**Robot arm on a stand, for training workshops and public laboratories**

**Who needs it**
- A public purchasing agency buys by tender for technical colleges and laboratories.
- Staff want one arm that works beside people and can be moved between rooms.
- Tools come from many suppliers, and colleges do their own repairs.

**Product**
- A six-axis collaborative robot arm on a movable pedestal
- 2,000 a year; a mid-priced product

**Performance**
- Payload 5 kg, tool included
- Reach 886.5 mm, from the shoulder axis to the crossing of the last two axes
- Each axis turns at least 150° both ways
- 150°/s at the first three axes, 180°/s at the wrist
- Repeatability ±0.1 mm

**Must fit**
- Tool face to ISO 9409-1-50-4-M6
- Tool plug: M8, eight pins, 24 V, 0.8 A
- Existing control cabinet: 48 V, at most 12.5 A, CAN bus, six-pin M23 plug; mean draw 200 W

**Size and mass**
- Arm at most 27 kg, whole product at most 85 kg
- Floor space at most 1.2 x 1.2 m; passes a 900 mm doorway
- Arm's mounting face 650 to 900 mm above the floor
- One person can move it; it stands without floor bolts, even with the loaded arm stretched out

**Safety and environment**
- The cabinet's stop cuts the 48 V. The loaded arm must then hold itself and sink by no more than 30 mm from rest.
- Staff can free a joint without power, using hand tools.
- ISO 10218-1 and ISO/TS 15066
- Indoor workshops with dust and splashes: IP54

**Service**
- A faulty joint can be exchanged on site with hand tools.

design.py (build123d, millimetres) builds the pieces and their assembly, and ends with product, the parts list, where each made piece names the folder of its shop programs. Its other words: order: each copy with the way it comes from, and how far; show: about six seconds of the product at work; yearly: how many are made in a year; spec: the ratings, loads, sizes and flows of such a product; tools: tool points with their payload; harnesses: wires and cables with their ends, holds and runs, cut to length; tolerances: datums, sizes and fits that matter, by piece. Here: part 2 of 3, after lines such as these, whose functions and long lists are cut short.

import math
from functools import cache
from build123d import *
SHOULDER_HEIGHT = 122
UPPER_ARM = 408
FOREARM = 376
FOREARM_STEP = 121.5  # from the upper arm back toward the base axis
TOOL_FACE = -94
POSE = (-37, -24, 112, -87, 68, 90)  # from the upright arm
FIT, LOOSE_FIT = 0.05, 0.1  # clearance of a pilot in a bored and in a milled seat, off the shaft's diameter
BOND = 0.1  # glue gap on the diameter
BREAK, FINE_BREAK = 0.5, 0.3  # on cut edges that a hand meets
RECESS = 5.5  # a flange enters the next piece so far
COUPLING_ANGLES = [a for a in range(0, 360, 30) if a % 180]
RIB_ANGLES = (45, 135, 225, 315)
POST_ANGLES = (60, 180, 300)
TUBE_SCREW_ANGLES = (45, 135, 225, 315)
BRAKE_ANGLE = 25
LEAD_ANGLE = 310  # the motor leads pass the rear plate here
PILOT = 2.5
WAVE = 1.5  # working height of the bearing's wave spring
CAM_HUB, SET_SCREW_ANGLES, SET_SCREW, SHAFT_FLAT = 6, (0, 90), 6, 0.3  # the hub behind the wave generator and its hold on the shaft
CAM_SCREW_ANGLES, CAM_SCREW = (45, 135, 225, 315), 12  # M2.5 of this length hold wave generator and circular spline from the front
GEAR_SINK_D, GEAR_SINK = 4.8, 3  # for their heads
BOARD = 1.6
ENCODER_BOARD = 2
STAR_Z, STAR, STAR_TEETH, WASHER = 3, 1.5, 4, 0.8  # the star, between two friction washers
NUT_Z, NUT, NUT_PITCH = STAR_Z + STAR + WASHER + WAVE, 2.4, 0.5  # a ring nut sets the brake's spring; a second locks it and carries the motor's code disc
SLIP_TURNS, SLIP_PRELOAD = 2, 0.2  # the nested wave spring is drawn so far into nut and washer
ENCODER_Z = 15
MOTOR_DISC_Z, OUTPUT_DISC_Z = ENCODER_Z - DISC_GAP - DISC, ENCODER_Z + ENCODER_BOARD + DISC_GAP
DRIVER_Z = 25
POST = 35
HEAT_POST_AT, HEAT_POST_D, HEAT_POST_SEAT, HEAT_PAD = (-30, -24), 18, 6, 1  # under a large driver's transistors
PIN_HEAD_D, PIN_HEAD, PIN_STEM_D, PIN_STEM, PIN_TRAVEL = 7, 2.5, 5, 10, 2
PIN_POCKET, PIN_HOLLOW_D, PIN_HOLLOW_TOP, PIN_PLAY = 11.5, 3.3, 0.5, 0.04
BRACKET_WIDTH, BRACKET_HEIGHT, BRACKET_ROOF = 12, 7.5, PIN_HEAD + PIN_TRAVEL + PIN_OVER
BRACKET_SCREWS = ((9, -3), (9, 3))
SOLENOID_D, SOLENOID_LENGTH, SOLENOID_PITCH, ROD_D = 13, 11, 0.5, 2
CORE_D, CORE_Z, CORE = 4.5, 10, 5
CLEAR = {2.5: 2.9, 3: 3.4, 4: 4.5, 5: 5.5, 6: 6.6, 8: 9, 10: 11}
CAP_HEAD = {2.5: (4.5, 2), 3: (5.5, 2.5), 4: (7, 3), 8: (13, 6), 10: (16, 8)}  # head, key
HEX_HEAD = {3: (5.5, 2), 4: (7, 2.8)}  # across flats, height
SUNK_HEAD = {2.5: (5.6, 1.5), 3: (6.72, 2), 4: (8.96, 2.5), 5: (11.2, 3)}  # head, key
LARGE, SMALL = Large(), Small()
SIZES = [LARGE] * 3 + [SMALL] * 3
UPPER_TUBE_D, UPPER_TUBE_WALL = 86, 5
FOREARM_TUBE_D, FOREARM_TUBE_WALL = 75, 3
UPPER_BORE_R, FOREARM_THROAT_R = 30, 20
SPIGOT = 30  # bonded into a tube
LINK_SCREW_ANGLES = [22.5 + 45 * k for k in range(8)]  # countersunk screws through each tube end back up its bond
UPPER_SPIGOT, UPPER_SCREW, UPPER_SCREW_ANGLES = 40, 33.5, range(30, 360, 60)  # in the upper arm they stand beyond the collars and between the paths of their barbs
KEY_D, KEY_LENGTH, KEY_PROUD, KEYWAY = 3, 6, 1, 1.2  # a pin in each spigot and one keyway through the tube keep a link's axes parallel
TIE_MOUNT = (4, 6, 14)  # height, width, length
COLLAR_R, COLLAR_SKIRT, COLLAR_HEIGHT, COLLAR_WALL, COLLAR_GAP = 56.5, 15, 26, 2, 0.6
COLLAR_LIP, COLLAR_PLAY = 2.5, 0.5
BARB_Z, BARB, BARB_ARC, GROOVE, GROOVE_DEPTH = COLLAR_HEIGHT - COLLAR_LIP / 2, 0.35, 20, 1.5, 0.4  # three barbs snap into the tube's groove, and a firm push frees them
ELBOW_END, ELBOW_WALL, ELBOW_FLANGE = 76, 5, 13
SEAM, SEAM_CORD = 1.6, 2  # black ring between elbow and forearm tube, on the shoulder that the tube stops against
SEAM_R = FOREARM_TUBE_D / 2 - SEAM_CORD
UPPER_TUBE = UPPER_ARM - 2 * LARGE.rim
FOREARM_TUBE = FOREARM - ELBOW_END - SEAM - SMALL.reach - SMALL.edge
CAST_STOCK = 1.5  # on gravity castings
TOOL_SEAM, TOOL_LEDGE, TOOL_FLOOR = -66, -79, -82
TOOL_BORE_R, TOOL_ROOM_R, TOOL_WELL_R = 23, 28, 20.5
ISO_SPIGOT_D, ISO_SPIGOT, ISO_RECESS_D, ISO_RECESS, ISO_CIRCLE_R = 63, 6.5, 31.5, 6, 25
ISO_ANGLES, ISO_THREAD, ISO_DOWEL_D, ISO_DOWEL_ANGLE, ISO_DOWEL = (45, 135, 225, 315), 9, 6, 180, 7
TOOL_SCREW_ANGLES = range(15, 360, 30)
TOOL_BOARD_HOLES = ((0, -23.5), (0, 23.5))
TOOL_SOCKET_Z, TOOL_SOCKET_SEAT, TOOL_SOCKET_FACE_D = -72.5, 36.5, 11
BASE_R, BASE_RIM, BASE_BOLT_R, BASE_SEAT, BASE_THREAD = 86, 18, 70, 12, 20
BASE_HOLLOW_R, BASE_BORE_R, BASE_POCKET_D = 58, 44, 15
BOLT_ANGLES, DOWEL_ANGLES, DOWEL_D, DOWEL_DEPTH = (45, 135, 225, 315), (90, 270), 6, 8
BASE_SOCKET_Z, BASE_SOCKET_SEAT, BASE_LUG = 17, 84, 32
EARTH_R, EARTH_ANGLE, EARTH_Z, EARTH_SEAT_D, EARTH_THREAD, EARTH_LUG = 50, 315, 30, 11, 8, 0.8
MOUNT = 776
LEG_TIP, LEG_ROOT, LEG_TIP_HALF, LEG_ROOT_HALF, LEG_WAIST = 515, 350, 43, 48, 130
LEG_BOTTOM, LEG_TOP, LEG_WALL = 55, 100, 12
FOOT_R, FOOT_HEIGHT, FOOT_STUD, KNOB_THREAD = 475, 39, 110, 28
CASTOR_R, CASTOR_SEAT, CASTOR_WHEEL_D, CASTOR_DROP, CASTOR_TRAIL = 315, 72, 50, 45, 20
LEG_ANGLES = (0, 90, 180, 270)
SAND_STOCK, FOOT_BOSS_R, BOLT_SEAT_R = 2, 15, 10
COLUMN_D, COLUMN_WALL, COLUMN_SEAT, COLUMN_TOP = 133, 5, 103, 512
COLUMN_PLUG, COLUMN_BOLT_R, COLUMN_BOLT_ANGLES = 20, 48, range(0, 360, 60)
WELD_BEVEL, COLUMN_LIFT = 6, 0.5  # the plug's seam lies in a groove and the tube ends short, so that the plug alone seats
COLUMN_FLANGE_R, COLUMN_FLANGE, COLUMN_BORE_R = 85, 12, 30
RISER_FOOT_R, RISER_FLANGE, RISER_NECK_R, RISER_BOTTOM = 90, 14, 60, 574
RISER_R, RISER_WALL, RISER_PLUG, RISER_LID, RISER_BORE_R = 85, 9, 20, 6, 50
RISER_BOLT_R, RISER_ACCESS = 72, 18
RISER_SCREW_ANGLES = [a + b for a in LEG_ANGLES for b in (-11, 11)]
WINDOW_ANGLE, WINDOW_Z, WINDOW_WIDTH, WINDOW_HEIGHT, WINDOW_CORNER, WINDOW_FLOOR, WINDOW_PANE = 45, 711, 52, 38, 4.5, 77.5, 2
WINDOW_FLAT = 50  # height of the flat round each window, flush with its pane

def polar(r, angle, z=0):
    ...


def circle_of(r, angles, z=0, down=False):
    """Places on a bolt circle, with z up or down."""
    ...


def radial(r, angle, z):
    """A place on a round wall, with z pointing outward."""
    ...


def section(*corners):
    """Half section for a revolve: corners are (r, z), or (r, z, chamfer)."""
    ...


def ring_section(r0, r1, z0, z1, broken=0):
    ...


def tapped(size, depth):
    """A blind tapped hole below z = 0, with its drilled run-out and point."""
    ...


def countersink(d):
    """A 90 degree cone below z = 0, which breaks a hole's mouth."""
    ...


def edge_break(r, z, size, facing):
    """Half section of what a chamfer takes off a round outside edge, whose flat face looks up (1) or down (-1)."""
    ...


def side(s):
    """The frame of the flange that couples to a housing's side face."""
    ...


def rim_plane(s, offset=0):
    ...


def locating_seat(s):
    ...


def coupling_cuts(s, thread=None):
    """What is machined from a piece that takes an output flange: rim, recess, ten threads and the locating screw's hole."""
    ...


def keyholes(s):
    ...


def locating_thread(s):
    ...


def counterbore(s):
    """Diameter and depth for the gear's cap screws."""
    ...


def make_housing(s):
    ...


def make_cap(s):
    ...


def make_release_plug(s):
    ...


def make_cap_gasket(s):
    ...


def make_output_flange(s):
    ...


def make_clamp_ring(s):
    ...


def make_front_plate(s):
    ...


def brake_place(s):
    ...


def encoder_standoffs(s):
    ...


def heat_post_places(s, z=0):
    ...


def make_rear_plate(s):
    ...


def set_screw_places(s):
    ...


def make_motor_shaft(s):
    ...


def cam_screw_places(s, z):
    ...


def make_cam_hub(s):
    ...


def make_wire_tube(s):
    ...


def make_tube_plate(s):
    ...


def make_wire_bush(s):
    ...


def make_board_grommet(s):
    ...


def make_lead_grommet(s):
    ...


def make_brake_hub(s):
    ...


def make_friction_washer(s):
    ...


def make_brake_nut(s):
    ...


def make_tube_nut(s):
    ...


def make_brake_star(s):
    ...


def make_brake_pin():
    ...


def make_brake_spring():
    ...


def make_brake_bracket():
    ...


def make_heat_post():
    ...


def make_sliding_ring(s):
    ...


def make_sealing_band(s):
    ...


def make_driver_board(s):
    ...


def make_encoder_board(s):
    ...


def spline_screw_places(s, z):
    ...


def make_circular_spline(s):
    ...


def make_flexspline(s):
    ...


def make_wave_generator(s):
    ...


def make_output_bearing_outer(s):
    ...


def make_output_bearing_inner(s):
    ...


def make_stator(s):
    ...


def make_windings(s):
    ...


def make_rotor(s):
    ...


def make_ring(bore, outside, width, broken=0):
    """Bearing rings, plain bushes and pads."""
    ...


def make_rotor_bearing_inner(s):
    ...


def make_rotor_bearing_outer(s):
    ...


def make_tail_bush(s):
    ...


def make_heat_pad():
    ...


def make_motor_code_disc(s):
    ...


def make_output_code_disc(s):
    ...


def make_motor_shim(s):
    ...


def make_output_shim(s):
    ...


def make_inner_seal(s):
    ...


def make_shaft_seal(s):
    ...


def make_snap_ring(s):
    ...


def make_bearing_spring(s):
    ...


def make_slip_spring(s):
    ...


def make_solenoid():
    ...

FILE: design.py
@cache
def make_plunger():
    rod, core, tail = ROD_D / 2, CORE_D / 2, BRACKET_HEIGHT + SOLENOID_LENGTH + 0.5
    with BuildPart() as plunger:  # it only pushes on the pin's head
        revolve(section((0, PIN_HEAD), (rod, PIN_HEAD, 0.2), (rod, CORE_Z), (core, CORE_Z), (core, CORE_Z + CORE), (rod, CORE_Z + CORE), (rod, tail), (0, tail)), Axis.Z)
    return plunger.part


# ---------------------------------------------------------------- links

@cache
def make_tube(d, wall, length, socket=SPIGOT + 2):
    """Drawn tube, bored to this wall at both ends."""
    r, bore = d / 2, d / 2 - wall
    with BuildPart() as tube:
        revolve(section((bore, 0, 0.4), (r, 0, 0.4), (r, length, 0.4), (bore, length, 0.4), (bore, length - socket), (bore - 0.5, length - socket - 1), (bore - 0.5, socket + 1), (bore, socket)), Axis.Z)
    return tube.part


@cache
def keyed_tube(d, wall, length, socket=SPIGOT + 2):
    with BuildPart() as tube:
        add(make_tube(d, wall, length, socket))
        Box(d / 2 - wall + KEYWAY, KEY_D, length, align=(Align.MIN, Align.CENTER, Align.MIN), mode=Mode.SUBTRACT)
    return tube.part


def link_screw_places(d, z, angles=LINK_SCREW_ANGLES):
    """Places of the countersunk screws round a tube's end, their heads just under its surface."""
    return [radial(d / 2 - 0.3, a, z) for a in angles]


def upper_screw_places(z):
    return link_screw_places(UPPER_TUBE_D, z, UPPER_SCREW_ANGLES)


UPPER_SPIGOT_R = (UPPER_TUBE_D - BOND) / 2 - UPPER_TUBE_WALL
UPPER_KEY = radial(UPPER_SPIGOT_R, 0, LARGE.mouth + SPIGOT / 2)
UPPER_TIE = Pos(UPPER_BORE_R, 0, LARGE.face + 10)
COLLAR_GROOVES = [(z - GROOVE / 2, z + GROOVE / 2) for z in (COLLAR_GAP + BARB_Z, UPPER_TUBE - COLLAR_GAP - BARB_Z)]


@cache
def make_upper_arm_tube():
    with BuildPart() as tube:
        add(keyed_tube(UPPER_TUBE_D, UPPER_TUBE_WALL, UPPER_TUBE, UPPER_SPIGOT + 2))
        for flanks in COLLAR_GROOVES:
            revolve(ring_section(UPPER_TUBE_D / 2 - GROOVE_DEPTH, UPPER_TUBE_D, *flanks), Axis.Z, mode=Mode.SUBTRACT)
        with Locations(*upper_screw_places(UPPER_SCREW), *upper_screw_places(UPPER_TUBE - UPPER_SCREW)):
            CounterSinkHole(CLEAR[4] / 2, SUNK_HEAD[4][0] / 2, UPPER_TUBE_WALL + 2, counter_sink_angle=90)
    return tube.part


@cache
def make_forearm_tube():
    with BuildPart() as tube:
        add(keyed_tube(FOREARM_TUBE_D, FOREARM_TUBE_WALL, FOREARM_TUBE))
        with Locations(*link_screw_places(FOREARM_TUBE_D, SPIGOT / 2 - SEAM), *link_screw_places(FOREARM_TUBE_D, FOREARM_TUBE - SPIGOT / 2)):
            CounterSinkHole(CLEAR[3] / 2, SUNK_HEAD[3][0] / 2, FOREARM_TUBE_WALL + 2, counter_sink_angle=90)
    return tube.part


@cache
def make_upper_arm_flange():
    s = LARGE
    pilot, spigot, bore = s.pilot_r - LOOSE_FIT / 2, UPPER_SPIGOT_R, UPPER_BORE_R
    with BuildPart() as flange:
        revolve(section((bore, s.face, 1), (pilot, s.face, 0.5), (pilot, s.mouth), (spigot, s.mouth), (spigot, s.mouth + UPPER_SPIGOT, 1), (bore, s.mouth + UPPER_SPIGOT, 1)), Axis.Z)
        with Locations(*circle_of(s.coupling_r, COUPLING_ANGLES, s.face)):
            Hole(CLEAR[s.screw] / 2)
        with Locations(UPPER_KEY):
            Hole(KEY_D / 2, spigot - bore + 1)
        with Locations(*upper_screw_places(s.mouth + UPPER_SCREW)):
            Hole(4 / 2, UPPER_TUBE_D / 2 - bore + 1)
        add(locating_thread(s), mode=Mode.SUBTRACT)
    return flange.part


@cache
def make_collar():
    bore, waist, lip = UPPER_TUBE_D / 2 + COLLAR_PLAY, COLLAR_R - 1.5, COLLAR_HEIGHT - COLLAR_LIP
    with BuildPart() as barb:
        revolve(section((bore, lip), (bore + 1, BARB_Z), (bore, COLLAR_HEIGHT), (UPPER_TUBE_D / 2 - BARB, BARB_Z)), Axis.Z, BARB_ARC)
    with BuildPart() as collar:
        with BuildSketch(Plane.XZ) as wall:
            Polygon((COLLAR_R - COLLAR_WALL, 0), (COLLAR_R, 0), (waist, COLLAR_SKIRT), (bore + 3.5, COLLAR_HEIGHT), (bore, COLLAR_HEIGHT), (bore, lip),
                    (bore + 2.9, lip), (waist - COLLAR_WALL, COLLAR_SKIRT - 0.7), align=None)
            fillet(wall.vertices().filter_by_position(Axis.Y, 1, COLLAR_SKIRT), 8)
        revolve(axis=Axis.Z)
        with PolarLocations(0, 3):
            add(barb.part)
    return collar.part


def elbow_bend(wall):
    """The bend from the large coupling to the forearm tube. Rows of its control net: throat x, z; back x, z; half width; and the way each moves inward."""
    r, t, z = LARGE.neck_r, FOREARM_TUBE_D / 2, -FOREARM_STEP
    rows = [(-r, LARGE.mouth, r, LARGE.mouth, r, 0), (-r, z + 43, r, z + 24, r, 0), (-r, z + 39, r, z - 12, r, 0), (-r, z + t, 42, z - 46, 56, 45),
            (-63, z + t, -20, z - 40, 41, 90), (-ELBOW_END, z + t, -ELBOW_END, z - t, t, 90)]
    halves = []
    for hand in (1, -1):
        net = []
        for x0, z0, x1, z1, half, way in rows:
            dx, dz, _ = polar(wall * (1.4 if way == 45 else 1), way)
            y = 2 * hand * (half - wall)
            net.append([(x0 + dx, 0, z0 - dz), (x0 + dx, y, z0 - dz), (x1 - dx, y, z1 + dz), (x1 - dx, 0, z1 + dz)])
        halves.append(Face.make_bezier_surface(net, [[1, 1 / 3, 1 / 3, 1]] * len(rows)))
    ends = [Face(Wire([half.edges().sort_by(axis)[k] for half in halves])) for axis, k in ((Axis.Z, -1), (Axis.X, 0))]
    return Solid(Shell(halves + ends))


ELBOW_TUBE = Plane((-ELBOW_END, 0, -FOREARM_STEP), x_dir=(0, 0, 1), z_dir=(-1, 0, 0))
FOREARM_SPIGOT_R = (FOREARM_TUBE_D - BOND) / 2 - FOREARM_TUBE_WALL
FOREARM_BORE_R = 29
ELBOW_KEY = ELBOW_TUBE.location * radial(FOREARM_SPIGOT_R, 0, SPIGOT / 2)
ELBOW_SCREWS = [ELBOW_TUBE.location * place for place in link_screw_places(FOREARM_TUBE_D, SPIGOT / 2)]
FOREARM_KEY = radial(FOREARM_SPIGOT_R, 180, SMALL.edge + SPIGOT / 2)
FOREARM_TIE = Pos(FOREARM_THROAT_R, 0, SMALL.face + 8)


@cache
def elbow_core():
    """The elbow's hollow, running out of both ends."""
    s = LARGE
    with BuildPart() as core:
        add(elbow_bend(ELBOW_WALL))
        split(bisect_by=Plane.XY.offset(s.face - ELBOW_FLANGE), keep=Keep.BOTTOM)
        split(bisect_by=ELBOW_TUBE.offset(-ELBOW_WALL), keep=Keep.BOTTOM)
        revolve(ring_section(0, s.coupling_r - 7, s.face - ELBOW_FLANGE - 2, s.mouth + CAST_STOCK), Axis.Z)
        with BuildSketch(ELBOW_TUBE.offset(-2 * ELBOW_WALL)):
            Circle(FOREARM_BORE_R)
        extrude(amount=2 * ELBOW_WALL + SPIGOT + CAST_STOCK)
    return core.part


@cache
def elbow_outside(stock=0):
    s = LARGE
    with BuildPart() as body:
        add(elbow_bend(0))
        with BuildSketch(ELBOW_TUBE):
            Circle(SEAM_R + stock if stock else FOREARM_SPIGOT_R)
        extrude(amount=SPIGOT + stock)
        with BuildSketch(ELBOW_TUBE):
            Circle(SEAM_R)
        extrude(amount=SEAM)
        if stock:
            revolve(ring_section(0, s.neck_r - 0.1, s.mouth, s.mouth + stock), Axis.Z)
    return body.part


@cache
def make_elbow():
    with BuildPart() as elbow:
        add(elbow_outside())
        chamfer(elbow.faces().sort_by(Axis.X)[0].edges(), 1)
        add(elbow_core(), mode=Mode.SUBTRACT)
        add(coupling_cuts(LARGE), mode=Mode.SUBTRACT)
        with Locations(*ELBOW_SCREWS):
            Hole(3 / 2, FOREARM_TUBE_D / 2 - FOREARM_BORE_R + 1)
        with Locations(ELBOW_KEY):
            Hole(KEY_D / 2, FOREARM_SPIGOT_R - FOREARM_BORE_R + 1)
    return elbow.part


@cache
def make_forearm_flange():
    s = SMALL
    pilot, neck, bore = s.pilot_r - LOOSE_FIT / 2, s.spline_r + 1.5, FOREARM_THROAT_R
    with BuildPart() as flange:
        revolve(section((bore, s.face, 1), (pilot, s.face, 0.5), (pilot, s.back), (neck, s.back), (neck, s.ring_face), (s.neck_r, s.ring_face), (s.neck_r, s.edge), (FOREARM_SPIGOT_R, s.edge),
                        (FOREARM_SPIGOT_R, s.edge + SPIGOT, 1), (FOREARM_BORE_R, s.edge + SPIGOT, 0.5), (FOREARM_BORE_R, s.edge + 3), (bore, s.edge + 3, 1)), Axis.Z)
        extrude(keyholes(s), s.back - s.face, mode=Mode.SUBTRACT)
        with Locations(*link_screw_places(FOREARM_TUBE_D, s.edge + SPIGOT / 2)):
            Hole(3 / 2, FOREARM_TUBE_D / 2 - FOREARM_BORE_R + 1)
        with Locations(FOREARM_KEY):
            Hole(KEY_D / 2, FOREARM_SPIGOT_R - FOREARM_BORE_R + 1)
        add(locating_thread(s), mode=Mode.SUBTRACT)
    return flange.part


@cache
def make_seam_ring():
    with BuildPart() as ring:
        Torus(SEAM_R + SEAM_CORD / 2, SEAM_CORD / 2)
    return ring.part


@cache
def make_tie_mount():
    height, width, length = TIE_MOUNT
    with BuildPart() as mount:  # its back is rounded to lie in a bore
        Box(height, width, length, align=(Align.MAX, Align.CENTER, Align.CENTER))
        with Locations((-FOREARM_THROAT_R, 0)):
            Cylinder(FOREARM_THROAT_R, length, rotation=(0, 0, 180), mode=Mode.INTERSECT)
        with Locations((-height / 2, 0)):
            Box(1.4, width, 3.2, mode=Mode.SUBTRACT)
    return mount.part


# ---------------------------------------------------------------- tool end

TOOL_SOCKET = radial(TOOL_SOCKET_SEAT, 180, TOOL_SOCKET_Z)
TOOL_THREAD = 5.5
ISO_MOUTHS, ISO_MOUTH_D = circle_of(ISO_CIRCLE_R, (*ISO_ANGLES, ISO_DOWEL_ANGLE), TOOL_FACE, down=True), ISO_DOWEL_D + 2 * FINE_BREAK


@cache
def make_tool_ring():
    s = SMALL
    with BuildPart() as ring:
        revolve(section((TOOL_BORE_R, TOOL_SEAM - 1.5, 0.5), (TOOL_ROOM_R - FIT / 2, TOOL_SEAM - 1.5, 0.4), (TOOL_ROOM_R - FIT / 2, TOOL_SEAM), (s.neck_r, TOOL_SEAM, 0.3),
                        (s.neck_r, s.mouth), (TOOL_BORE_R, s.mouth)), Axis.Z)
        add(coupling_cuts(s, s.face - TOOL_SEAM), mode=Mode.SUBTRACT)
        with Locations(*circle_of(s.coupling_r, TOOL_SCREW_ANGLES, s.face - 0.2)):
            CounterSinkHole(CLEAR[2.5] / 2, SUNK_HEAD[2.5][0] / 2, counter_sink_angle=90)
    return ring.part


@cache
def make_tool_flange():
    s, shoulder = SMALL, TOOL_FACE + ISO_SPIGOT
    with BuildPart() as body:
        revolve(section((0, TOOL_FACE + ISO_RECESS), (ISO_RECESS_D / 2, TOOL_FACE + ISO_RECESS), (ISO_RECESS_D / 2, TOOL_FACE, 0.5), (ISO_SPIGOT_D / 2, TOOL_FACE, 0.8), (ISO_SPIGOT_D / 2, shoulder),
                        (s.neck_r, shoulder, 1.2), (s.neck_r, TOOL_SEAM, 0.3), (TOOL_ROOM_R, TOOL_SEAM, 0.4), (TOOL_ROOM_R, TOOL_LEDGE), (TOOL_WELL_R, TOOL_LEDGE, FINE_BREAK), (TOOL_WELL_R, TOOL_FLOOR),
                        (0, TOOL_FLOOR)), Axis.Z)
        with Locations(*circle_of(ISO_CIRCLE_R, ISO_ANGLES, TOOL_FACE, down=True)):
            add(tapped(6, ISO_THREAD), mode=Mode.SUBTRACT)
        with Locations(polar(ISO_CIRCLE_R, ISO_DOWEL_ANGLE, TOOL_FACE)):
            Hole(ISO_DOWEL_D / 2, ISO_DOWEL)
            Hole(ISO_DOWEL_D / 2 - 0.1, ISO_DOWEL + 1)
        with Locations(*ISO_MOUTHS):
            add(countersink(ISO_MOUTH_D), mode=Mode.SUBTRACT)
        with Locations(*circle_of(s.coupling_r, TOOL_SCREW_ANGLES, TOOL_SEAM), *[(x, y, TOOL_LEDGE) for x, y in TOOL_BOARD_HOLES]):
            add(tapped(2.5, TOOL_THREAD), mode=Mode.SUBTRACT)
        with Locations(TOOL_SOCKET):
            Hole(8 / 2, 10)
            Cylinder(TOOL_SOCKET_FACE_D / 2, 3, align=(Align.CENTER, Align.CENTER, Align.MIN), mode=Mode.SUBTRACT)
    return body.part


@cache
def make_tool_board():
    with BuildPart() as board:
        with BuildSketch():
            Circle(TOOL_ROOM_R - 1)
        extrude(amount=BOARD)
        with Locations(*TOOL_BOARD_HOLES):
            Hole(2.7 / 2)
    return board.part


@cache
def make_tool_socket():
    with BuildPart() as socket:
        revolve(section((0, -8), (4, -8), (4, 0), (5, 0), (5, 2), (4, 2), (4, 9), (2.8, 9), (2.8, 4), (0, 4)), Axis.Z)
        with Locations((0, 0, 6), *circle_of(1.8, [360 * k / 7 for k in range(7)], 6)):
            Cylinder(0.3, 4)
    return socket.part


@cache
def make_socket_cap():
    with BuildPart() as cap:
        revolve(section((4, 2), (5.25, 2, 0.4), (5.25, 12, 0.6), (0, 12), (0, 10), (4, 10)), Axis.Z)
        with PolarLocations(5.4, 20):
            Box(0.7, 0.7, 30, rotation=(0, 0, 45), mode=Mode.SUBTRACT)
    return cap.part


# ---------------------------------------------------------------- base

BASE_TOP = SHOULDER_HEIGHT + LARGE.mouth
BASE_WAIST = BASE_TOP - 19
BASE_SOCKET = radial(BASE_SOCKET_SEAT, 0, BASE_SOCKET_Z)
BASE_SOCKET_THREAD, BASE_SOCKET_STUB = 12, 9
EARTH_SEAT = Pos(*polar(EARTH_R, EARTH_ANGLE, EARTH_Z)) * Rot(180, 0, 0)


@cache
def base_casting():
    r, top = LARGE.neck_r, BASE_TOP + CAST_STOCK
    with BuildPart() as casting:
        with BuildSketch(Plane.XZ) as outline:
            Polygon((0, -CAST_STOCK), (BASE_R, -CAST_STOCK), (BASE_R - 1, BASE_RIM + 2), (r + 0.4, BASE_TOP - 9), (r, top), (0, top), align=None)
            fillet(outline.vertices().filter_by_position(Axis.Y, BASE_RIM, BASE_TOP), 6)
        revolve(axis=Axis.Z)
        with BuildSketch(Plane.XY.offset(-CAST_STOCK)):  # lug for the cable socket
            with Locations((BASE_R - 19, 0)):
                RectangleRounded(40, BASE_LUG + 2, 4)
        extrude(amount=BASE_SOCKET_Z + BASE_LUG / 2 + CAST_STOCK, taper=2)
        revolve(section((0, -CAST_STOCK), (BASE_HOLLOW_R + 1, -CAST_STOCK), (BASE_HOLLOW_R, BASE_RIM), (BASE_BORE_R, BASE_WAIST), (BASE_BORE_R + 0.5, top - RECESS),
                        (LARGE.pilot_r - CAST_STOCK, top - RECESS), (LARGE.pilot_r - 1, top), (0, top)), Axis.Z, mode=Mode.SUBTRACT)
    return casting.part


@cache
def make_base():
    with BuildPart() as base:
        add(base_casting())
        split(bisect_by=Plane.XY)
        split(bisect_by=Plane.YZ.offset(BASE_SOCKET_SEAT), keep=Keep.BOTTOM)
        revolve(edge_break(BASE_R, 0, BREAK, -1), Axis.Z, mode=Mode.SUBTRACT)
        revolve(edge_break(LARGE.neck_r, BASE_TOP, FINE_BREAK, 1), Axis.Z, mode=Mode.SUBTRACT)
        with Locations((0, 0, SHOULDER_HEIGHT)):
            add(coupling_cuts(LARGE), mode=Mode.SUBTRACT)
        with Locations(*circle_of(BASE_BOLT_R, BOLT_ANGLES, BASE_TOP)):
            CounterBoreHole(CLEAR[8] / 2, BASE_POCKET_D / 2, BASE_TOP - BASE_SEAT)
        with Locations(*circle_of(BASE_BOLT_R, DOWEL_ANGLES)):
            Hole(DOWEL_D / 2 + 0.025, DOWEL_DEPTH + 1)
            Hole(DOWEL_D / 2 - 0.1, DOWEL_DEPTH + 2)
        with Locations(BASE_SOCKET):
            Hole(20 / 2, BASE_SOCKET_THREAD)
            Hole(18.5 / 2, BASE_SOCKET_SEAT - BASE_BORE_R)
        with Locations(EARTH_SEAT):
            Cylinder(EARTH_SEAT_D / 2, EARTH_Z, align=(Align.CENTER, Align.CENTER, Align.MIN), mode=Mode.SUBTRACT)
            add(tapped(4, EARTH_THREAD), mode=Mode.SUBTRACT)
    return base.part


@cache
def make_base_socket():
    with BuildPart() as socket:
        revolve(section((0, -BASE_SOCKET_STUB), (10, -BASE_SOCKET_STUB), (10, 0), (11.5, 0), (11.5, 24, 0.8), (9.5, 24), (9.5, 10), (0, 10)), Axis.Z)
        with BuildSketch():
            RegularPolygon(25 / 2, 6, major_radius=False)
        extrude(amount=4)
        with Locations(*circle_of(5.5, range(0, 360, 60), 15)):
            Cylinder(1, 10)
    return socket.part


# ---------------------------------------------------------------- pedestal

@cache
def star_outline(inset=0):
    turned = lambda x, y, angle: Vector(x, y).rotate(Axis.Z, angle)
    tip, tip_half, root_half, waist = LEG_TIP - inset, LEG_TIP_HALF - inset, LEG_ROOT_HALF - inset, LEG_WAIST - inset / math.sqrt(2)
    with BuildSketch(Plane.XY.offset(LEG_BOTTOM)) as star:
        with BuildLine():
            for a in LEG_ANGLES:
                Polyline(turned(LEG_ROOT, -root_half, a), turned(tip, -tip_half, a), turned(tip, tip_half, a), turned(LEG_ROOT, root_half, a))
                ThreePointArc(turned(LEG_ROOT, root_half, a), turned(waist, waist, a), turned(root_half, LEG_ROOT, a))
        make_face()
        fillet([v for v in star.vertices() if Vector(v).length > FOOT_R], 26 - inset)
    return star.sketch


@cache
def star_foot_hollow():
    with BuildPart() as hollow:
        extrude(star_outline(LEG_WALL), LEG_TOP - LEG_BOTTOM - LEG_WALL, taper=3)
        for r, seat in ((FOOT_R, LEG_BOTTOM + 12), (CASTOR_R, CASTOR_SEAT - SAND_STOCK)):
            with BuildSketch(Plane.XY.offset(LEG_TOP)):
                with PolarLocations(r, len(LEG_ANGLES)):
                    Circle(FOOT_BOSS_R)
            extrude(amount=seat - LEG_TOP, taper=3, mode=Mode.SUBTRACT)
        fillet(hollow.edges().group_by(Axis.Z)[-1], 4)
    return hollow.part


@cache
def star_foot_outside():
    top = COLUMN_SEAT + SAND_STOCK
    with BuildPart() as foot:
        extrude(star_outline(), LEG_TOP - LEG_BOTTOM, taper=3)
        fillet(foot.edges().group_by(Axis.Z)[-1], 8)
        revolve(section((COLUMN_BORE_R - 6, LEG_TOP), (COLUMN_D / 2 + 8, LEG_TOP), (COLUMN_D / 2, top), (COLUMN_BORE_R + 2, top)), Axis.Z)
    return foot.part


CASTOR_THREAD = 18


@cache
def make_star_foot():
    with BuildPart() as foot:
        add(star_foot_outside())
        add(star_foot_hollow(), mode=Mode.SUBTRACT)
        split(bisect_by=Plane.XY.offset(COLUMN_SEAT), keep=Keep.BOTTOM)
        with Locations(*circle_of(FOOT_R, LEG_ANGLES, LEG_TOP)):
            Hole(16 / 2)
        with Locations(*circle_of(CASTOR_R, LEG_ANGLES, CASTOR_SEAT, down=True)):
            add(tapped(10, CASTOR_THREAD), mode=Mode.SUBTRACT)
            Cylinder(FOOT_BOSS_R, SAND_STOCK + 1, align=(Align.CENTER, Align.CENTER, Align.MIN), mode=Mode.SUBTRACT)
        with Locations(*circle_of(COLUMN_BOLT_R, COLUMN_BOLT_ANGLES, LEG_TOP - LEG_WALL, down=True)):
            CounterBoreHole(CLEAR[10] / 2, BOLT_SEAT_R, SAND_STOCK, 20)
    return foot.part


@cache
def make_column():
    with BuildPart() as column:
        revolve(ring_section(COLUMN_D / 2 - COLUMN_WALL, COLUMN_D / 2, 0, COLUMN_TOP - COLUMN_FLANGE - COLUMN_SEAT - COLUMN_LIFT), Axis.Z)
    return column.part


@cache
def make_column_plug():
    r = COLUMN_D / 2 - COLUMN_WALL - 0.2
    with BuildPart() as plug:
        revolve(section((COLUMN_BORE_R, 0), (r, 0, WELD_BEVEL), (r, COLUMN_PLUG), (COLUMN_BORE_R, COLUMN_PLUG)), Axis.Z)
        with Locations(*circle_of(COLUMN_BOLT_R, COLUMN_BOLT_ANGLES)):
            Hole(10 / 2)
    return plug.part


@cache
def make_column_flange():
    with BuildPart() as flange:
        revolve(section((COLUMN_BORE_R, 0), (COLUMN_FLANGE_R, 0, BREAK), (COLUMN_FLANGE_R, COLUMN_FLANGE, BREAK), (COLUMN_BORE_R, COLUMN_FLANGE)), Axis.Z)
        with Locations(*circle_of(RISER_BOLT_R, BOLT_ANGLES)):
            Hole(10 / 2)
    return flange.part


RISER_SHOULDER = RISER_BOTTOM - COLUMN_TOP
RISER_NECK = RISER_SHOULDER - 4
RISER_THREAD = 9


@cache
def make_riser_foot():
    plug = RISER_R - RISER_WALL - 0.05
    with BuildPart() as foot:
        revolve(section((RISER_BORE_R, 0, 1), (RISER_FOOT_R, 0, 1), (RISER_FOOT_R, RISER_FLANGE, BREAK), (RISER_NECK_R, RISER_FLANGE), (RISER_NECK_R, RISER_NECK), (RISER_R, RISER_NECK, BREAK),
                        (RISER_R, RISER_SHOULDER, FINE_BREAK), (plug, RISER_SHOULDER), (plug, RISER_SHOULDER + RISER_PLUG, 1), (RISER_BORE_R, RISER_SHOULDER + RISER_PLUG, 1)), Axis.Z)
        with Locations(*circle_of(RISER_BOLT_R, BOLT_ANGLES)):
            Hole(CLEAR[10] / 2, RISER_FLANGE + 1)
        with Locations(*circle_of(RISER_BOLT_R, BOLT_ANGLES, RISER_SHOULDER + RISER_PLUG)):  # bolts and key pass these holes
            Hole(RISER_ACCESS / 2, RISER_PLUG + 5)
        with Locations(*[radial(RISER_R - RISER_WALL, a, RISER_SHOULDER + RISER_PLUG / 2) for a in RISER_SCREW_ANGLES]):
            add(tapped(5, RISER_THREAD), mode=Mode.SUBTRACT)
    return foot.part


RISER_LENGTH = MOUNT - RISER_LID - RISER_BOTTOM
RISER_SCREW_R = RISER_R - 0.3
RISER_SCREW_LEVELS = (RISER_PLUG / 2, RISER_LENGTH - RISER_PLUG / 2)  # into the foot and into the lid


@cache
def window_breaks():
    """The chamfers round a window's mouth and along both steps of its flat."""
    flat, z = WINDOW_FLOOR + WINDOW_PANE, WINDOW_Z - RISER_BOTTOM
    with BuildPart() as breaks:
        for facing in (1, -1):
            revolve(edge_break(RISER_R, z - facing * WINDOW_FLAT / 2, FINE_BREAK, facing), Axis.Z)
        split(bisect_by=Plane.YZ.offset(flat))
        with BuildSketch(Plane(radial(flat - FINE_BREAK, 0, z))):
            RectangleRounded(WINDOW_HEIGHT, WINDOW_WIDTH, WINDOW_CORNER)
        extrude(amount=2 * FINE_BREAK, taper=-45)
    return breaks.part


@cache
def make_riser_tube():
    with BuildPart() as tube:
        add(make_tube(2 * RISER_R, RISER_WALL, RISER_LENGTH, RISER_PLUG + 2))
        with BuildSketch(*[Plane(radial(WINDOW_FLOOR, a, WINDOW_Z - RISER_BOTTOM)) for a in LEG_ANGLES]):
            RectangleRounded(WINDOW_HEIGHT, WINDOW_WIDTH, WINDOW_CORNER)
        extrude(amount=10, mode=Mode.SUBTRACT)
        with Locations(*[radial(WINDOW_FLOOR + WINDOW_PANE, a, WINDOW_Z - RISER_BOTTOM) for a in LEG_ANGLES]):
            Box(WINDOW_FLAT, RISER_R, 10, align=(Align.CENTER, Align.CENTER, Align.MIN), mode=Mode.SUBTRACT)
        with PolarLocations(0, len(LEG_ANGLES)):
            add(window_breaks(), mode=Mode.SUBTRACT)
        with Locations(*[radial(RISER_SCREW_R, a - WINDOW_ANGLE, z) for z in RISER_SCREW_LEVELS for a in RISER_SCREW_ANGLES]):
            CounterSinkHole(CLEAR[5] / 2, SUNK_HEAD[5][0] / 2, RISER_WALL + 2, counter_sink_angle=90)
    return tube.part


@cache
def make_riser_lid():
    plug = RISER_R - RISER_WALL - BOND / 2
    with BuildPart() as lid:  # it shuts the base from below
        revolve(section((0, -RISER_LID - RISER_PLUG), (plug, -RISER_LID - RISER_PLUG, 1), (plug, -RISER_LID), (RISER_R, -RISER_LID), (RISER_R, 0, 0.5), (0, 0)), Axis.Z)
        with Locations(*circle_of(BASE_BOLT_R, BOLT_ANGLES)):
            add(tapped(8, BASE_THREAD), mode=Mode.SUBTRACT)
        with Locations(*[radial(RISER_R - RISER_WALL, a, -RISER_LID - RISER_PLUG / 2) for a in RISER_SCREW_ANGLES]):
            add(tapped(5, RISER_THREAD), mode=Mode.SUBTRACT)
        with Locations(*circle_of(BASE_BOLT_R, DOWEL_ANGLES)):
            Hole(DOWEL_D / 2, DOWEL_DEPTH)
            Hole(DOWEL_D / 2 - 0.1, DOWEL_DEPTH + 1)
    return lid.part


@cache
def make_riser_window():
    with BuildPart() as pane:
        with BuildSketch():
            RectangleRounded(WINDOW_HEIGHT - 0.6, WINDOW_WIDTH - 0.6, WINDOW_CORNER)
        extrude(amount=WINDOW_PANE)
    return pane.part


@cache
def make_levelling_foot():
    with BuildPart() as foot:
        revolve(section((0, 0), (40, 0, 1), (40, 9), (16, 22), (10, 24), (8, 30), (8, FOOT_HEIGHT + FOOT_STUD, 1), (0, FOOT_HEIGHT + FOOT_STUD)), Axis.Z)
        with BuildSketch(Plane.XY.offset(FOOT_HEIGHT)):
            RegularPolygon(12, 6, major_radius=False)
        extrude(amount=-9)
    return foot.part


@cache
def make_star_knob():
    with BuildPart() as knob:
        revolve(section((8, 0), (13, 0), (15, 22), (40, 32), (40, 46, 3), (0, 50), (0, KNOB_THREAD), (8, KNOB_THREAD)), Axis.Z)
        with PolarLocations(46, 7, 15):
            Cylinder(12, 120, mode=Mode.SUBTRACT)
    return knob.part


@cache
def make_castor_fork():
    with BuildPart() as fork:  # stem, swivel and fork as one
        revolve(section((0, -10), (19, -10), (19, -4), (10, -3), (10, 0), (5, 0), (5, 15), (0, 15)), Axis.Z)
        with BuildSketch(Plane.XZ.offset(10), Plane.XZ.offset(-12)):
            Polygon((-14, -9), (CASTOR_TRAIL - 6, -CASTOR_DROP - 6), (CASTOR_TRAIL + 7, -CASTOR_DROP - 6), (14, -9), align=None)
        extrude(amount=2)
        with Locations((CASTOR_TRAIL, 0, -CASTOR_DROP)):
            Cylinder(3, 27, rotation=(90, 0, 0))
    return fork.part


def make_castor_wheel():
    return make_ring(6.1, CASTOR_WHEEL_D, 18, 2)


# ---------------------------------------------------------------- standard parts

@cache
def make_cap_screw(d, length):
    head, key = CAP_HEAD[d]
    with BuildPart() as screw:
        revolve(section((0, -length), (d / 2, -length, 0.1 * d), (d / 2, 0), (head / 2, 0), (head / 2, d, 0.1 * d), (0, d)), Axis.Z)
        with BuildSketch(Plane.XY.offset(d)):
            RegularPolygon(key / 2, 6, major_radius=False)
        extrude(amount=-0.55 * d, mode=Mode.SUBTRACT)
    return screw.part


@cache
def make_hexagon_screw(d, length):
    flats, height = HEX_HEAD[d]
    with BuildPart() as screw:
        revolve(section((0, -length), (d / 2, -length, 0.1 * d), (d / 2, 0), (0, 0)), Axis.Z)
        with BuildSketch():
            RegularPolygon(flats / 2, 6, major_radius=False)
        extrude(amount=height)
    return screw.part


@cache
def make_sunk_screw(d, length):
    head, key = SUNK_HEAD[d]
    with BuildPart() as screw:
        revolve(section((0, -length), (d / 2, -length, 0.1 * d), (d / 2, (d - head) / 2), (head / 2, 0), (0, 0)), Axis.Z)
        with BuildSketch():
            RegularPolygon(key / 2, 6, major_radius=False)
        extrude(amount=-0.45 * d, mode=Mode.SUBTRACT)
    return screw.part


@cache
def make_set_screw():
    with BuildPart() as screw:
        revolve(section((0, -SET_SCREW), (3 / 2, -SET_SCREW, 0.4), (3 / 2, 0), (0, 0)), Axis.Z)
        with BuildSketch():
            RegularPolygon(1.5 / 2, 6, major_radius=False)
        extrude(amount=-1.5, mode=Mode.SUBTRACT)
    return screw.part


STUD, HEXAGON, SLIM_HEXAGON = 6, 5.5, 4.5  # the slim posts stand beside the brake star


def standoff_thread(length):
    return min(STUD + 1, length - 1)


@cache
def make_standoff(length, hexagon=HEXAGON):
    with BuildPart() as standoff:
        with BuildSketch():
            RegularPolygon(hexagon / 2, 6, major_radius=False)
        extrude(amount=length)
        Cylinder(3 / 2, STUD, align=(Align.CENTER, Align.CENTER, Align.MAX))
        with Locations((0, 0, length)):
            Hole(3 / 2, standoff_thread(length))
    return standoff.part


@cache
def make_dowel(d, length):
    with BuildPart() as dowel:
        revolve(section((0, 0), (d / 2, 0, d / 12), (d / 2, length, d / 12), (0, length)), Axis.Z)
    return dowel.part


# ---------------------------------------------------------------- where everything stands

def chain():
    """Frames of the six housings and of their output flanges, in the pose of the arm."""
    turn = [Rot(0, 0, angle) for angle in POSE]
    shoulder = Pos(0, 0, MOUNT + SHOULDER_HEIGHT)
    out1, in1 = shoulder * Rot(0, 0, 90), shoulder * Rot(0, 0, -90) * turn[0]
    out2 = in1 * side(LARGE)
    in2 = out2 * turn[1].inverse()
    in3 = in2 * Pos(UPPER_ARM, 0, 0) * Rot(0, 0, 180)
    out3 = in3 * turn[2].inverse()
    in4 = out3 * Pos(-FOREARM, 0, -FOREARM_STEP) * Rot(180, 0, 0)
    out4 = in4 * turn[3]
    in5 = out4 * side(SMALL).inverse()
    out5 = in5 * turn[4].inverse()
    in6 = out5 * side(SMALL).inverse()
    return (in1, in2, in3, in4, in5, in6), (out1, out2, out3, out4, out5, in6 * turn[5])


HOUSINGS, OUTPUTS = chain()
BASE = OUTPUTS[0] * Pos(0, 0, -SHOULDER_HEIGHT)
UPPER_ENDS = [HOUSINGS[k] * side(LARGE) for k in (1, 2)]
ELBOW, FOREARM_END, TOOL = OUTPUTS[2], HOUSINGS[3] * side(SMALL), OUTPUTS[5]
KEYS = [*[end * UPPER_KEY for end in UPPER_ENDS], ELBOW * ELBOW_KEY, FOREARM_END * FOREARM_KEY]
TIE_MOUNTS = [*[end * UPPER_TIE for end in UPPER_ENDS], FOREARM_END * FOREARM_TIE]
UPPER_TUBE_SCREWS = [end * place for end in UPPER_ENDS for place in upper_screw_places(LARGE.mouth + UPPER_SCREW)]
FOREARM_TUBE_SCREWS = [*[ELBOW * place for place in ELBOW_SCREWS], *[FOREARM_END * place for place in link_screw_places(FOREARM_TUBE_D, SMALL.edge + SPIGOT / 2)]]
FLIP = Rot(180, 0, 0)


def up(z):
    return Pos(0, 0, z)


def fitted(frames, size, make, places=lambda s: [Location()]):
    """Copies of a piece in the three joints of one size, or with size None in all six."""
    return [frame * place * make(s) for frame, s in zip(frames, SIZES) if size in (s, None) for place in places(s)]


def bearing_places(s):
    return [up(s.front_bearing), up(s.rear_bearing)]


def brake_nut_places(s):
    return [up(s.top + NUT_Z), up(s.top + MOTOR_DISC_Z - NUT)]


def gear_screw_places(s):
    return circle_of(s.gear_circle_r, s.gear_angles, s.ring_face + counterbore(s)[1], down=True)

def output_screw_places(s):
    return circle_of(s.output_r, s.output_angles, s.face + counterbore(s)[1] + 0.5, down=True)


def coupling_screw_places(s):
    return [Rot(0, 0, a) * Pos(s.coupling_r, 0, s.back) * Rot(0, 0, 30) for a in COUPLING_ANGLES]


def band_places(s):
    return [up(s.mouth)]


def over_plate(s, points, z):
    return [Pos(x, y, s.top + z) for x, y in points]


if __name__ == "__main__":
    assembly = Compound(children=[
        Location() * make_star_foot(),  # Star foot-1
        *[place * make_levelling_foot() for place in circle_of(FOOT_R, LEG_ANGLES)],  # Levelling foot
        *[place * make_star_knob() for place in circle_of(FOOT_R, LEG_ANGLES, FOOT_HEIGHT + FOOT_STUD - KNOB_THREAD)],  # Star knob
        *[Rot(0, 0, a) * Pos(CASTOR_R, 0, CASTOR_SEAT) * make_castor_fork() for a in LEG_ANGLES],  # Castor fork
        *[Rot(0, 0, a) * Pos(CASTOR_R + CASTOR_TRAIL, 9, CASTOR_SEAT - CASTOR_DROP) * Rot(90, 0, 0) * make_castor_wheel() for a in LEG_ANGLES],  # Castor wheel
        up(COLUMN_SEAT + COLUMN_LIFT) * make_column(),  # Column-1
        up(COLUMN_SEAT) * make_column_plug(),  # Column plug-1
        up(COLUMN_TOP - COLUMN_FLANGE) * make_column_flange(),  # Column flange-1
        *[place * make_cap_screw(10, 30) for place in circle_of(COLUMN_BOLT_R, COLUMN_BOLT_ANGLES, LEG_TOP - LEG_WALL + SAND_STOCK, down=True)],  # Column bolt
        up(COLUMN_TOP) * make_riser_foot(),  # Riser foot-1
        *[place * make_cap_screw(10, 25) for place in circle_of(RISER_BOLT_R, BOLT_ANGLES, COLUMN_TOP + RISER_FLANGE)],  # Riser bolt
        up(RISER_BOTTOM) * Rot(0, 0, WINDOW_ANGLE) * make_riser_tube(),  # Riser tube-1
        *[radial(RISER_SCREW_R, a, RISER_BOTTOM + z) * make_sunk_screw(5, 16) for z in RISER_SCREW_LEVELS for a in RISER_SCREW_ANGLES],  # Riser screw
        *[radial(WINDOW_FLOOR, a + WINDOW_ANGLE, WINDOW_Z) * make_riser_window() for a in LEG_ANGLES],  # Riser window
        up(MOUNT) * Rot(0, 0, 90) * make_riser_lid(),  # Riser lid-1
        *[BASE * place * make_dowel(DOWEL_D, 2 * DOWEL_DEPTH) for place in circle_of(BASE_BOLT_R, DOWEL_ANGLES, -DOWEL_DEPTH)],  # Base dowel
        BASE * make_base(),  # Base-1
        *[BASE * place * make_cap_screw(8, 30) for place in circle_of(BASE_BOLT_R, BOLT_ANGLES, BASE_SEAT)],  # Base bolt
        BASE * BASE_SOCKET * make_base_socket(),  # Base socket-1
        BASE * EARTH_SEAT * up(EARTH_LUG) * make_cap_screw(4, 8),  # Earth screw-1
        *fitted(HOUSINGS, LARGE, make_housing),  # Large housing
        *fitted(HOUSINGS, SMALL, make_housing),  # Small housing
        *fitted(HOUSINGS, LARGE, make_cap),  # Large cap
        *fitted(HOUSINGS, SMALL, make_cap),  # Small cap
        *fitted(HOUSINGS, LARGE, make_cap_gasket, lambda s: [rim_plane(s).location]),  # Large cap gasket
        *fitted(HOUSINGS, SMALL, make_cap_gasket, lambda s: [rim_plane(s).location]),  # Small cap gasket
        *fitted(HOUSINGS, LARGE, make_release_plug, lambda s: circle_of(s.pin_r, [BRAKE_ANGLE], s.cap_top)),  # Large release plug
        *fitted(HOUSINGS, SMALL, make_release_plug, lambda s: circle_of(s.pin_r, [BRAKE_ANGLE], s.cap_top)),  # Small release plug
        *fitted(HOUSINGS, LARGE, make_clamp_ring),  # Large clamp ring
        *fitted(HOUSINGS, SMALL, make_clamp_ring),  # Small clamp ring
        *fitted(HOUSINGS, LARGE, lambda s: make_cap_screw(s.screw, s.gear_length), gear_screw_places),  # Large gear screw
        *fitted(HOUSINGS, SMALL, lambda s: make_cap_screw(s.screw, s.gear_length), gear_screw_places),  # Small gear screw
        *fitted(HOUSINGS, LARGE, make_output_bearing_outer),  # Large output bearing outer ring
        *fitted(HOUSINGS, SMALL, make_output_bearing_outer),  # Small output bearing outer ring
        *fitted(HOUSINGS, LARGE, make_flexspline),  # Large flexspline
        *fitted(HOUSINGS, SMALL, make_flexspline),  # Small flexspline
        *fitted(HOUSINGS, LARGE, make_front_plate),  # Large front plate
        *fitted(HOUSINGS, SMALL, make_front_plate),  # Small front plate
        *fitted(HOUSINGS, LARGE, make_shaft_seal, lambda s: [up(s.front - 1) * FLIP]),  # Large shaft seal
        *fitted(HOUSINGS, SMALL, make_shaft_seal, lambda s: [up(s.front - 1) * FLIP]),  # Small shaft seal
        *fitted(HOUSINGS, LARGE, make_snap_ring, lambda s: [up(s.snap_z)]),  # Large snap ring
        *fitted(HOUSINGS, SMALL, make_snap_ring, lambda s: [up(s.snap_z)]),  # Small snap ring
        *fitted(HOUSINGS, LARGE, make_stator),  # Large stator
        *fitted(HOUSINGS, SMALL, make_stator),  # Small stator
        *fitted(HOUSINGS, LARGE, make_windings),  # Large windings
        *fitted(HOUSINGS, SMALL, make_windings),  # Small windings
        *fitted(HOUSINGS, LARGE, make_rotor_bearing_outer, bearing_places),  # Large rotor bearing outer ring
        *fitted(HOUSINGS, SMALL, make_rotor_bearing_outer, bearing_places),  # Small rotor bearing outer ring
        *fitted(HOUSINGS, LARGE, make_rotor_bearing_inner, bearing_places),  # Large rotor bearing inner ring
        *fitted(HOUSINGS, SMALL, make_rotor_bearing_inner, bearing_places),  # Small rotor bearing inner ring
        *fitted(HOUSINGS, LARGE, make_bearing_spring, lambda s: [up(s.top - PILOT - WAVE)]),  # Large bearing wave spring
        *fitted(HOUSINGS, SMALL, make_bearing_spring, lambda s: [up(s.top - PILOT - WAVE)]),  # Small bearing wave spring
        *fitted(HOUSINGS, LARGE, make_rear_plate),  # Large rear plate
        *fitted(HOUSINGS, SMALL, make_rear_plate),  # Small rear plate
        *fitted(HOUSINGS, LARGE, make_lead_grommet, lambda s: circle_of(s.lead_way_r, [LEAD_ANGLE], s.top)),  # Large lead grommet
        *fitted(HOUSINGS, SMALL, make_lead_grommet, lambda s: circle_of(s.lead_way_r, [LEAD_ANGLE], s.top)),  # Small lead grommet
        *fitted(HOUSINGS, LARGE, make_motor_shaft),  # Large motor shaft
        *fitted(HOUSINGS, SMALL, make_motor_shaft),  # Small motor shaft
        *fitted(HOUSINGS, LARGE, make_rotor),  # Large rotor
        *fitted(HOUSINGS, SMALL, make_rotor),  # Small rotor
        *fitted(HOUSINGS, LARGE, make_cam_hub),  # Large cam hub
        *fitted(HOUSINGS, SMALL, make_cam_hub),  # Small cam hub
        *fitted(HOUSINGS, LARGE, make_wave_generator),  # Large wave generator
        *fitted(HOUSINGS, SMALL, make_wave_generator),  # Small wave generator
        *fitted(HOUSINGS, LARGE, make_inner_seal, lambda s: [up(s.spline)]),  # Large inner seal
        *fitted(HOUSINGS, SMALL, make_inner_seal, lambda s: [up(s.spline)]),  # Small inner seal
        *fitted(HOUSINGS, LARGE, make_tail_bush, lambda s: [up(s.tail - s.tail_bush)]),  # Large tail bush
        *fitted(HOUSINGS, SMALL, make_tail_bush, lambda s: [up(s.tail - s.tail_bush)]),  # Small tail bush
        *fitted(HOUSINGS, LARGE, make_brake_hub, lambda s: [up(s.top)]),  # Large brake hub
        *fitted(HOUSINGS, SMALL, make_brake_hub, lambda s: [up(s.top)]),  # Small brake hub
        *fitted(HOUSINGS, LARGE, make_friction_washer, lambda s: [up(s.top + STAR_Z - WASHER), up(s.top + STAR_Z + STAR)]),  # Large friction washer
        *fitted(HOUSINGS, SMALL, make_friction_washer, lambda s: [up(s.top + STAR_Z - WASHER), up(s.top + STAR_Z + STAR)]),  # Small friction washer
        *fitted(HOUSINGS, LARGE, make_brake_star, lambda s: [up(s.top + STAR_Z)]),  # Large brake star
        *fitted(HOUSINGS, SMALL, make_brake_star, lambda s: [up(s.top + STAR_Z)]),  # Small brake star
        *fitted(HOUSINGS, LARGE, make_slip_spring, lambda s: [up(s.top + NUT_Z - WAVE - SLIP_PRELOAD / 2)]),  # Large brake wave spring
        *fitted(HOUSINGS, SMALL, make_slip_spring, lambda s: [up(s.top + NUT_Z - WAVE - SLIP_PRELOAD / 2)]),  # Small brake wave spring
        *fitted(HOUSINGS, LARGE, make_brake_nut, brake_nut_places),  # Large brake nut
        *fitted(HOUSINGS, SMALL, make_brake_nut, brake_nut_places),  # Small brake nut
        *fitted(HOUSINGS, LARGE, make_motor_shim, lambda s: [up(s.top + NUT_Z + NUT)]),  # Large motor encoder shim
        *fitted(HOUSINGS, SMALL, make_motor_shim, lambda s: [up(s.top + NUT_Z + NUT)]),  # Small motor encoder shim
        *fitted(HOUSINGS, LARGE, make_motor_code_disc, lambda s: [up(s.top + MOTOR_DISC_Z)]),  # Large motor encoder ring
        *fitted(HOUSINGS, SMALL, make_motor_code_disc, lambda s: [up(s.top + MOTOR_DISC_Z)]),  # Small motor encoder ring
        *fitted(HOUSINGS, LARGE, make_driver_board, lambda s: [up(s.top + DRIVER_Z)]),  # Large driver board
        *fitted(HOUSINGS, SMALL, make_driver_board, lambda s: [up(s.top + DRIVER_Z)]),  # Small driver board
        *fitted(HOUSINGS, LARGE, make_board_grommet, lambda s: [up(s.board_top)]),  # Large board grommet
        *fitted(HOUSINGS, SMALL, make_board_grommet, lambda s: [up(s.board_top)]),  # Small board grommet
        *fitted(OUTPUTS, LARGE, make_output_bearing_inner),  # Large output bearing inner ring
        *fitted(OUTPUTS, SMALL, make_output_bearing_inner),  # Small output bearing inner ring
        *fitted(OUTPUTS, LARGE, make_circular_spline),  # Large circular spline
        *fitted(OUTPUTS, SMALL, make_circular_spline),  # Small circular spline
        *fitted(OUTPUTS, LARGE, make_output_flange),  # Large output flange
        *fitted(OUTPUTS, SMALL, make_output_flange),  # Small output flange
        *fitted(OUTPUTS, LARGE, lambda s: make_cap_screw(s.screw, s.output_length), output_screw_places),  # Large output screw
        *fitted(OUTPUTS, SMALL, lambda s: make_cap_screw(s.screw, s.output_length), output_screw_places),  # Small output screw
        *fitted(OUTPUTS, LARGE, lambda s: make_hexagon_screw(s.screw, s.coupling_length), coupling_screw_places),  # Large coupling screw
        *fitted(OUTPUTS, SMALL, lambda s: make_hexagon_screw(s.screw, s.coupling_length), coupling_screw_places),  # Small coupling screw
        *fitted(OUTPUTS, LARGE, make_tube_plate),  # Large tube plate
        *fitted(OUTPUTS, SMALL, make_tube_plate),  # Small tube plate
        *fitted(OUTPUTS, LARGE, make_wire_tube),  # Large wire tube
        *fitted(OUTPUTS, SMALL, make_wire_tube),  # Small wire tube
        *fitted(OUTPUTS, LARGE, make_wire_bush, lambda s: [up(s.face) * FLIP]),  # Large wire bush
        *fitted(OUTPUTS, SMALL, make_wire_bush, lambda s: [up(s.face) * FLIP]),  # Small wire bush
        *fitted(OUTPUTS, LARGE, make_output_shim, lambda s: [up(s.disc_seat)]),  # Large output encoder shim
        *fitted(OUTPUTS, SMALL, make_output_shim, lambda s: [up(s.disc_seat)]),  # Small output encoder shim
        *fitted(OUTPUTS, LARGE, make_output_code_disc, lambda s: [up(s.top + OUTPUT_DISC_Z)]),  # Large output encoder ring
        *fitted(OUTPUTS, SMALL, make_output_code_disc, lambda s: [up(s.top + OUTPUT_DISC_Z)]),  # Small output encoder ring
        *fitted(OUTPUTS, LARGE, make_tube_nut, lambda s: [up(s.tube_end - NUT)]),  # Large tube nut
        *fitted(OUTPUTS, SMALL, make_tube_nut, lambda s: [up(s.tube_end - NUT)]),  # Small tube nut
        *fitted(OUTPUTS, LARGE, make_sliding_ring, band_places),  # Large sliding ring
        *fitted(OUTPUTS, SMALL, make_sliding_ring, band_places),  # Small sliding ring
        *fitted(OUTPUTS, LARGE, make_sealing_band, band_places),  # Large sealing band
        *fitted(OUTPUTS, SMALL, make_sealing_band, band_places),  # Small sealing band
        *fitted(OUTPUTS, None, lambda s: make_sunk_screw(2.5, 6), lambda s: circle_of(s.tube_screw_r, TUBE_SCREW_ANGLES, s.face, down=True)),  # Tube plate screw
        *fitted(OUTPUTS, None, lambda s: make_cap_screw(3, 6), lambda s: [locating_seat(s)]),  # Locating screw
        *fitted(HOUSINGS, None, lambda s: make_cap_screw(3, 12), lambda s: circle_of(s.rib_r, RIB_ANGLES, s.top)),  # Rear plate screw
        *fitted(HOUSINGS, None, lambda s: make_set_screw(), set_screw_places),  # Set screw
        *fitted(HOUSINGS, None, lambda s: make_cap_screw(2.5, CAM_SCREW), lambda s: cam_screw_places(s, s.spline + s.cam_sink)),  # Cam screw
        *fitted(OUTPUTS, None, lambda s: make_cap_screw(2.5, CAM_SCREW), lambda s: spline_screw_places(s, s.spline + GEAR_SINK)),  # Spline screw
        *fitted(HOUSINGS, None, lambda s: make_brake_spring(), lambda s: [brake_place(s) * up(-PIN_POCKET)]),  # Brake spring
        *fitted(HOUSINGS, None, lambda s: make_brake_pin(), lambda s: [brake_place(s)]),  # Brake pin
        *fitted(HOUSINGS, None, lambda s: make_brake_bracket(), lambda s: [brake_place(s)]),  # Brake bracket
        *fitted(HOUSINGS, None, lambda s: make_cap_screw(2.5, 12), lambda s: [brake_place(s) * Pos(x, y, BRACKET_HEIGHT) for x, y in BRACKET_SCREWS]),  # Bracket screw
        *fitted(HOUSINGS, None, lambda s: make_solenoid(), lambda s: [brake_place(s)]),  # Brake solenoid
        *fitted(HOUSINGS, None, lambda s: make_plunger(), lambda s: [brake_place(s)]),  # Solenoid plunger
        *fitted(HOUSINGS, None, lambda s: make_standoff(ENCODER_Z, SLIM_HEXAGON), lambda s: over_plate(s, encoder_standoffs(s), 0)),  # Lower standoff
        *fitted(HOUSINGS, LARGE, make_encoder_board, lambda s: [up(s.top + ENCODER_Z)]),  # Large encoder board
        *fitted(HOUSINGS, SMALL, make_encoder_board, lambda s: [up(s.top + ENCODER_Z)]),  # Small encoder board
        *fitted(HOUSINGS, LARGE, lambda s: make_heat_post(), heat_post_places),  # Heat post
        *fitted(HOUSINGS, LARGE, lambda s: make_cap_screw(4, 12), lambda s: heat_post_places(s, HEAT_POST_SEAT)),  # Heat post screw
        *fitted(HOUSINGS, LARGE, lambda s: make_heat_pad(), lambda s: heat_post_places(s, DRIVER_Z - HEAT_PAD)),  # Thermal pad
        *fitted(HOUSINGS, None, lambda s: make_standoff(DRIVER_Z - ENCODER_Z - ENCODER_BOARD), lambda s: over_plate(s, encoder_standoffs(s), ENCODER_Z + ENCODER_BOARD)),  # Upper standoff
        *fitted(HOUSINGS, None, lambda s: make_standoff(DRIVER_Z), lambda s: over_plate(s, s.standoffs, 0)),  # Board standoff
        *fitted(HOUSINGS, None, lambda s: make_cap_screw(3, 6), lambda s: over_plate(s, [*encoder_standoffs(s), *s.standoffs], DRIVER_Z + BOARD)),  # Board screw
        *fitted(HOUSINGS, None, lambda s: make_standoff(POST), lambda s: circle_of(s.post_r, POST_ANGLES, s.top)),  # Cap post
        *fitted(HOUSINGS, None, lambda s: make_cap_screw(3, 8), lambda s: circle_of(s.post_r, POST_ANGLES, s.top + POST + s.cap_wall)),  # Cap screw
        *[end * make_upper_arm_flange() for end in UPPER_ENDS],  # Upper arm flange
        *[end * place * make_cap_screw(4, 12) for end in UPPER_ENDS for place in circle_of(LARGE.coupling_r, COUPLING_ANGLES, LARGE.mouth)],  # Upper arm screw
        *[end * locating_seat(LARGE) * make_cap_screw(3, 6) for end in UPPER_ENDS],  # Locating screw
        *[end * up(LARGE.mouth + COLLAR_GAP) * make_collar() for end in UPPER_ENDS],  # Collar
        UPPER_ENDS[0] * up(LARGE.mouth) * make_upper_arm_tube(),  # Upper arm tube-1
        *[place * make_sunk_screw(4, 12) for place in UPPER_TUBE_SCREWS],  # Upper tube screw
        ELBOW * make_elbow(),  # Elbow-1
        ELBOW * ELBOW_TUBE.location * up(SEAM / 2) * make_seam_ring(),  # Seam ring-1
        ELBOW * ELBOW_TUBE.location * up(SEAM) * make_forearm_tube(),  # Forearm tube-1
        *[place * make_sunk_screw(3, 8) for place in FOREARM_TUBE_SCREWS],  # Forearm tube screw
        FOREARM_END * make_forearm_flange(),  # Forearm flange-1
        *[place * up(KEY_PROUD - KEY_LENGTH) * make_dowel(KEY_D, KEY_LENGTH) for place in KEYS],  # Key pin
        *[place * make_tie_mount() for place in TIE_MOUNTS],  # Tie mount
        *[FOREARM_END * place * make_hexagon_screw(SMALL.screw, SMALL.coupling_length) for place in coupling_screw_places(SMALL)],  # Small coupling screw
        FOREARM_END * locating_seat(SMALL) * make_cap_screw(3, 6),  # Locating screw-9
        FOREARM_END * up(SMALL.mouth) * make_sliding_ring(SMALL),  # Small sliding ring-4
        FOREARM_END * up(SMALL.mouth) * make_sealing_band(SMALL),  # Small sealing band-4
        TOOL * make_tool_ring(),  # Tool ring-1
        *[TOOL * place * make_sunk_screw(2.5, 10) for place in circle_of(SMALL.coupling_r, TOOL_SCREW_ANGLES, SMALL.face - 0.2)],  # Tool ring screw
        TOOL * make_tool_flange(),  # Tool flange-1
        TOOL * up(TOOL_LEDGE) * make_tool_board(),  # Tool board-1
        *[TOOL * Pos(x, y, TOOL_LEDGE + BOARD) * make_cap_screw(2.5, 6) for x, y in TOOL_BOARD_HOLES],  # Tool board screw
        TOOL * TOOL_SOCKET * make_tool_socket(),  # Tool socket-1
        TOOL * TOOL_SOCKET * make_socket_cap(),  # Socket cap-1
    ])


# ---------------------------------------------------------------- the product

ORANGE, BLACK, BLACK_PLASTIC, BLACK_ANODISED = "#f08a1c paint", "#141416 paint", "#18181b plastic", "#1a1a1d anodised"
JOINTS = ("base", "shoulder", "elbow", "wrist 1", "wrist 2", "wrist 3")
LINKS = ("pedestal", "shoulder link", "upper arm", "forearm", "wrist 1 link", "wrist 2 link", "tool end")
TURNS_HOUSING = (True, True, False, False, False, False)  # the first two modules stand on their output flanges
# A gear is sold by its torque at 2000 rpm without end. Size 25 bears 140 N m as a cycle's mean and 217 at starts and stops; size 14 bears 14 and 36.
# The drives' rated and peak torques keep within those. At 0.15 N m an amp and 70% through the gear, a large joint's 118 N m take 9.3 of its driver's 11 A.
UNITS = {
    LARGE: dict(gear="strain wave reducer, high-torque hat component set 25, 121 to 1, 87 N m", gear_grams=(190, 150, 150),
                roller="crossed roller bearing for hat gear 25, 68 x 110 x 20, recess 85, sealed, static 35.8 kN", roller_grams=(480, 359),
                motor="frameless torque motor 85 x 18, bore 51, 1.9 N m, 48 V", motor_grams=(227, 203, 155),
                bearing="BEARING 6805", seal_grams=10, flanges=("steel C45", "blackened steel"), rated=118, peak=207, speed=150),
    SMALL: dict(gear="strain wave reducer, high-torque hat component set 14, 101 to 1, 10 N m", gear_grams=(40, 45, 35),
                roller="crossed roller bearing for hat gear 14, 38 x 70 x 14, recess 50, sealed, static 8.6 kN", roller_grams=(150, 137),
                motor="frameless torque motor 50 x 14, bore 26, 0.42 N m, 48 V", motor_grams=(69, 43, 49),
                bearing="BEARING 6802", seal_grams=5.5, flanges=("aluminium 7075-T6", BLACK_ANODISED), rated=14, peak=34, speed=180)}
HEAT_PATH = {LARGE: ("Heat post", "Heat post screw", "Thermal pad"), SMALL: ()}
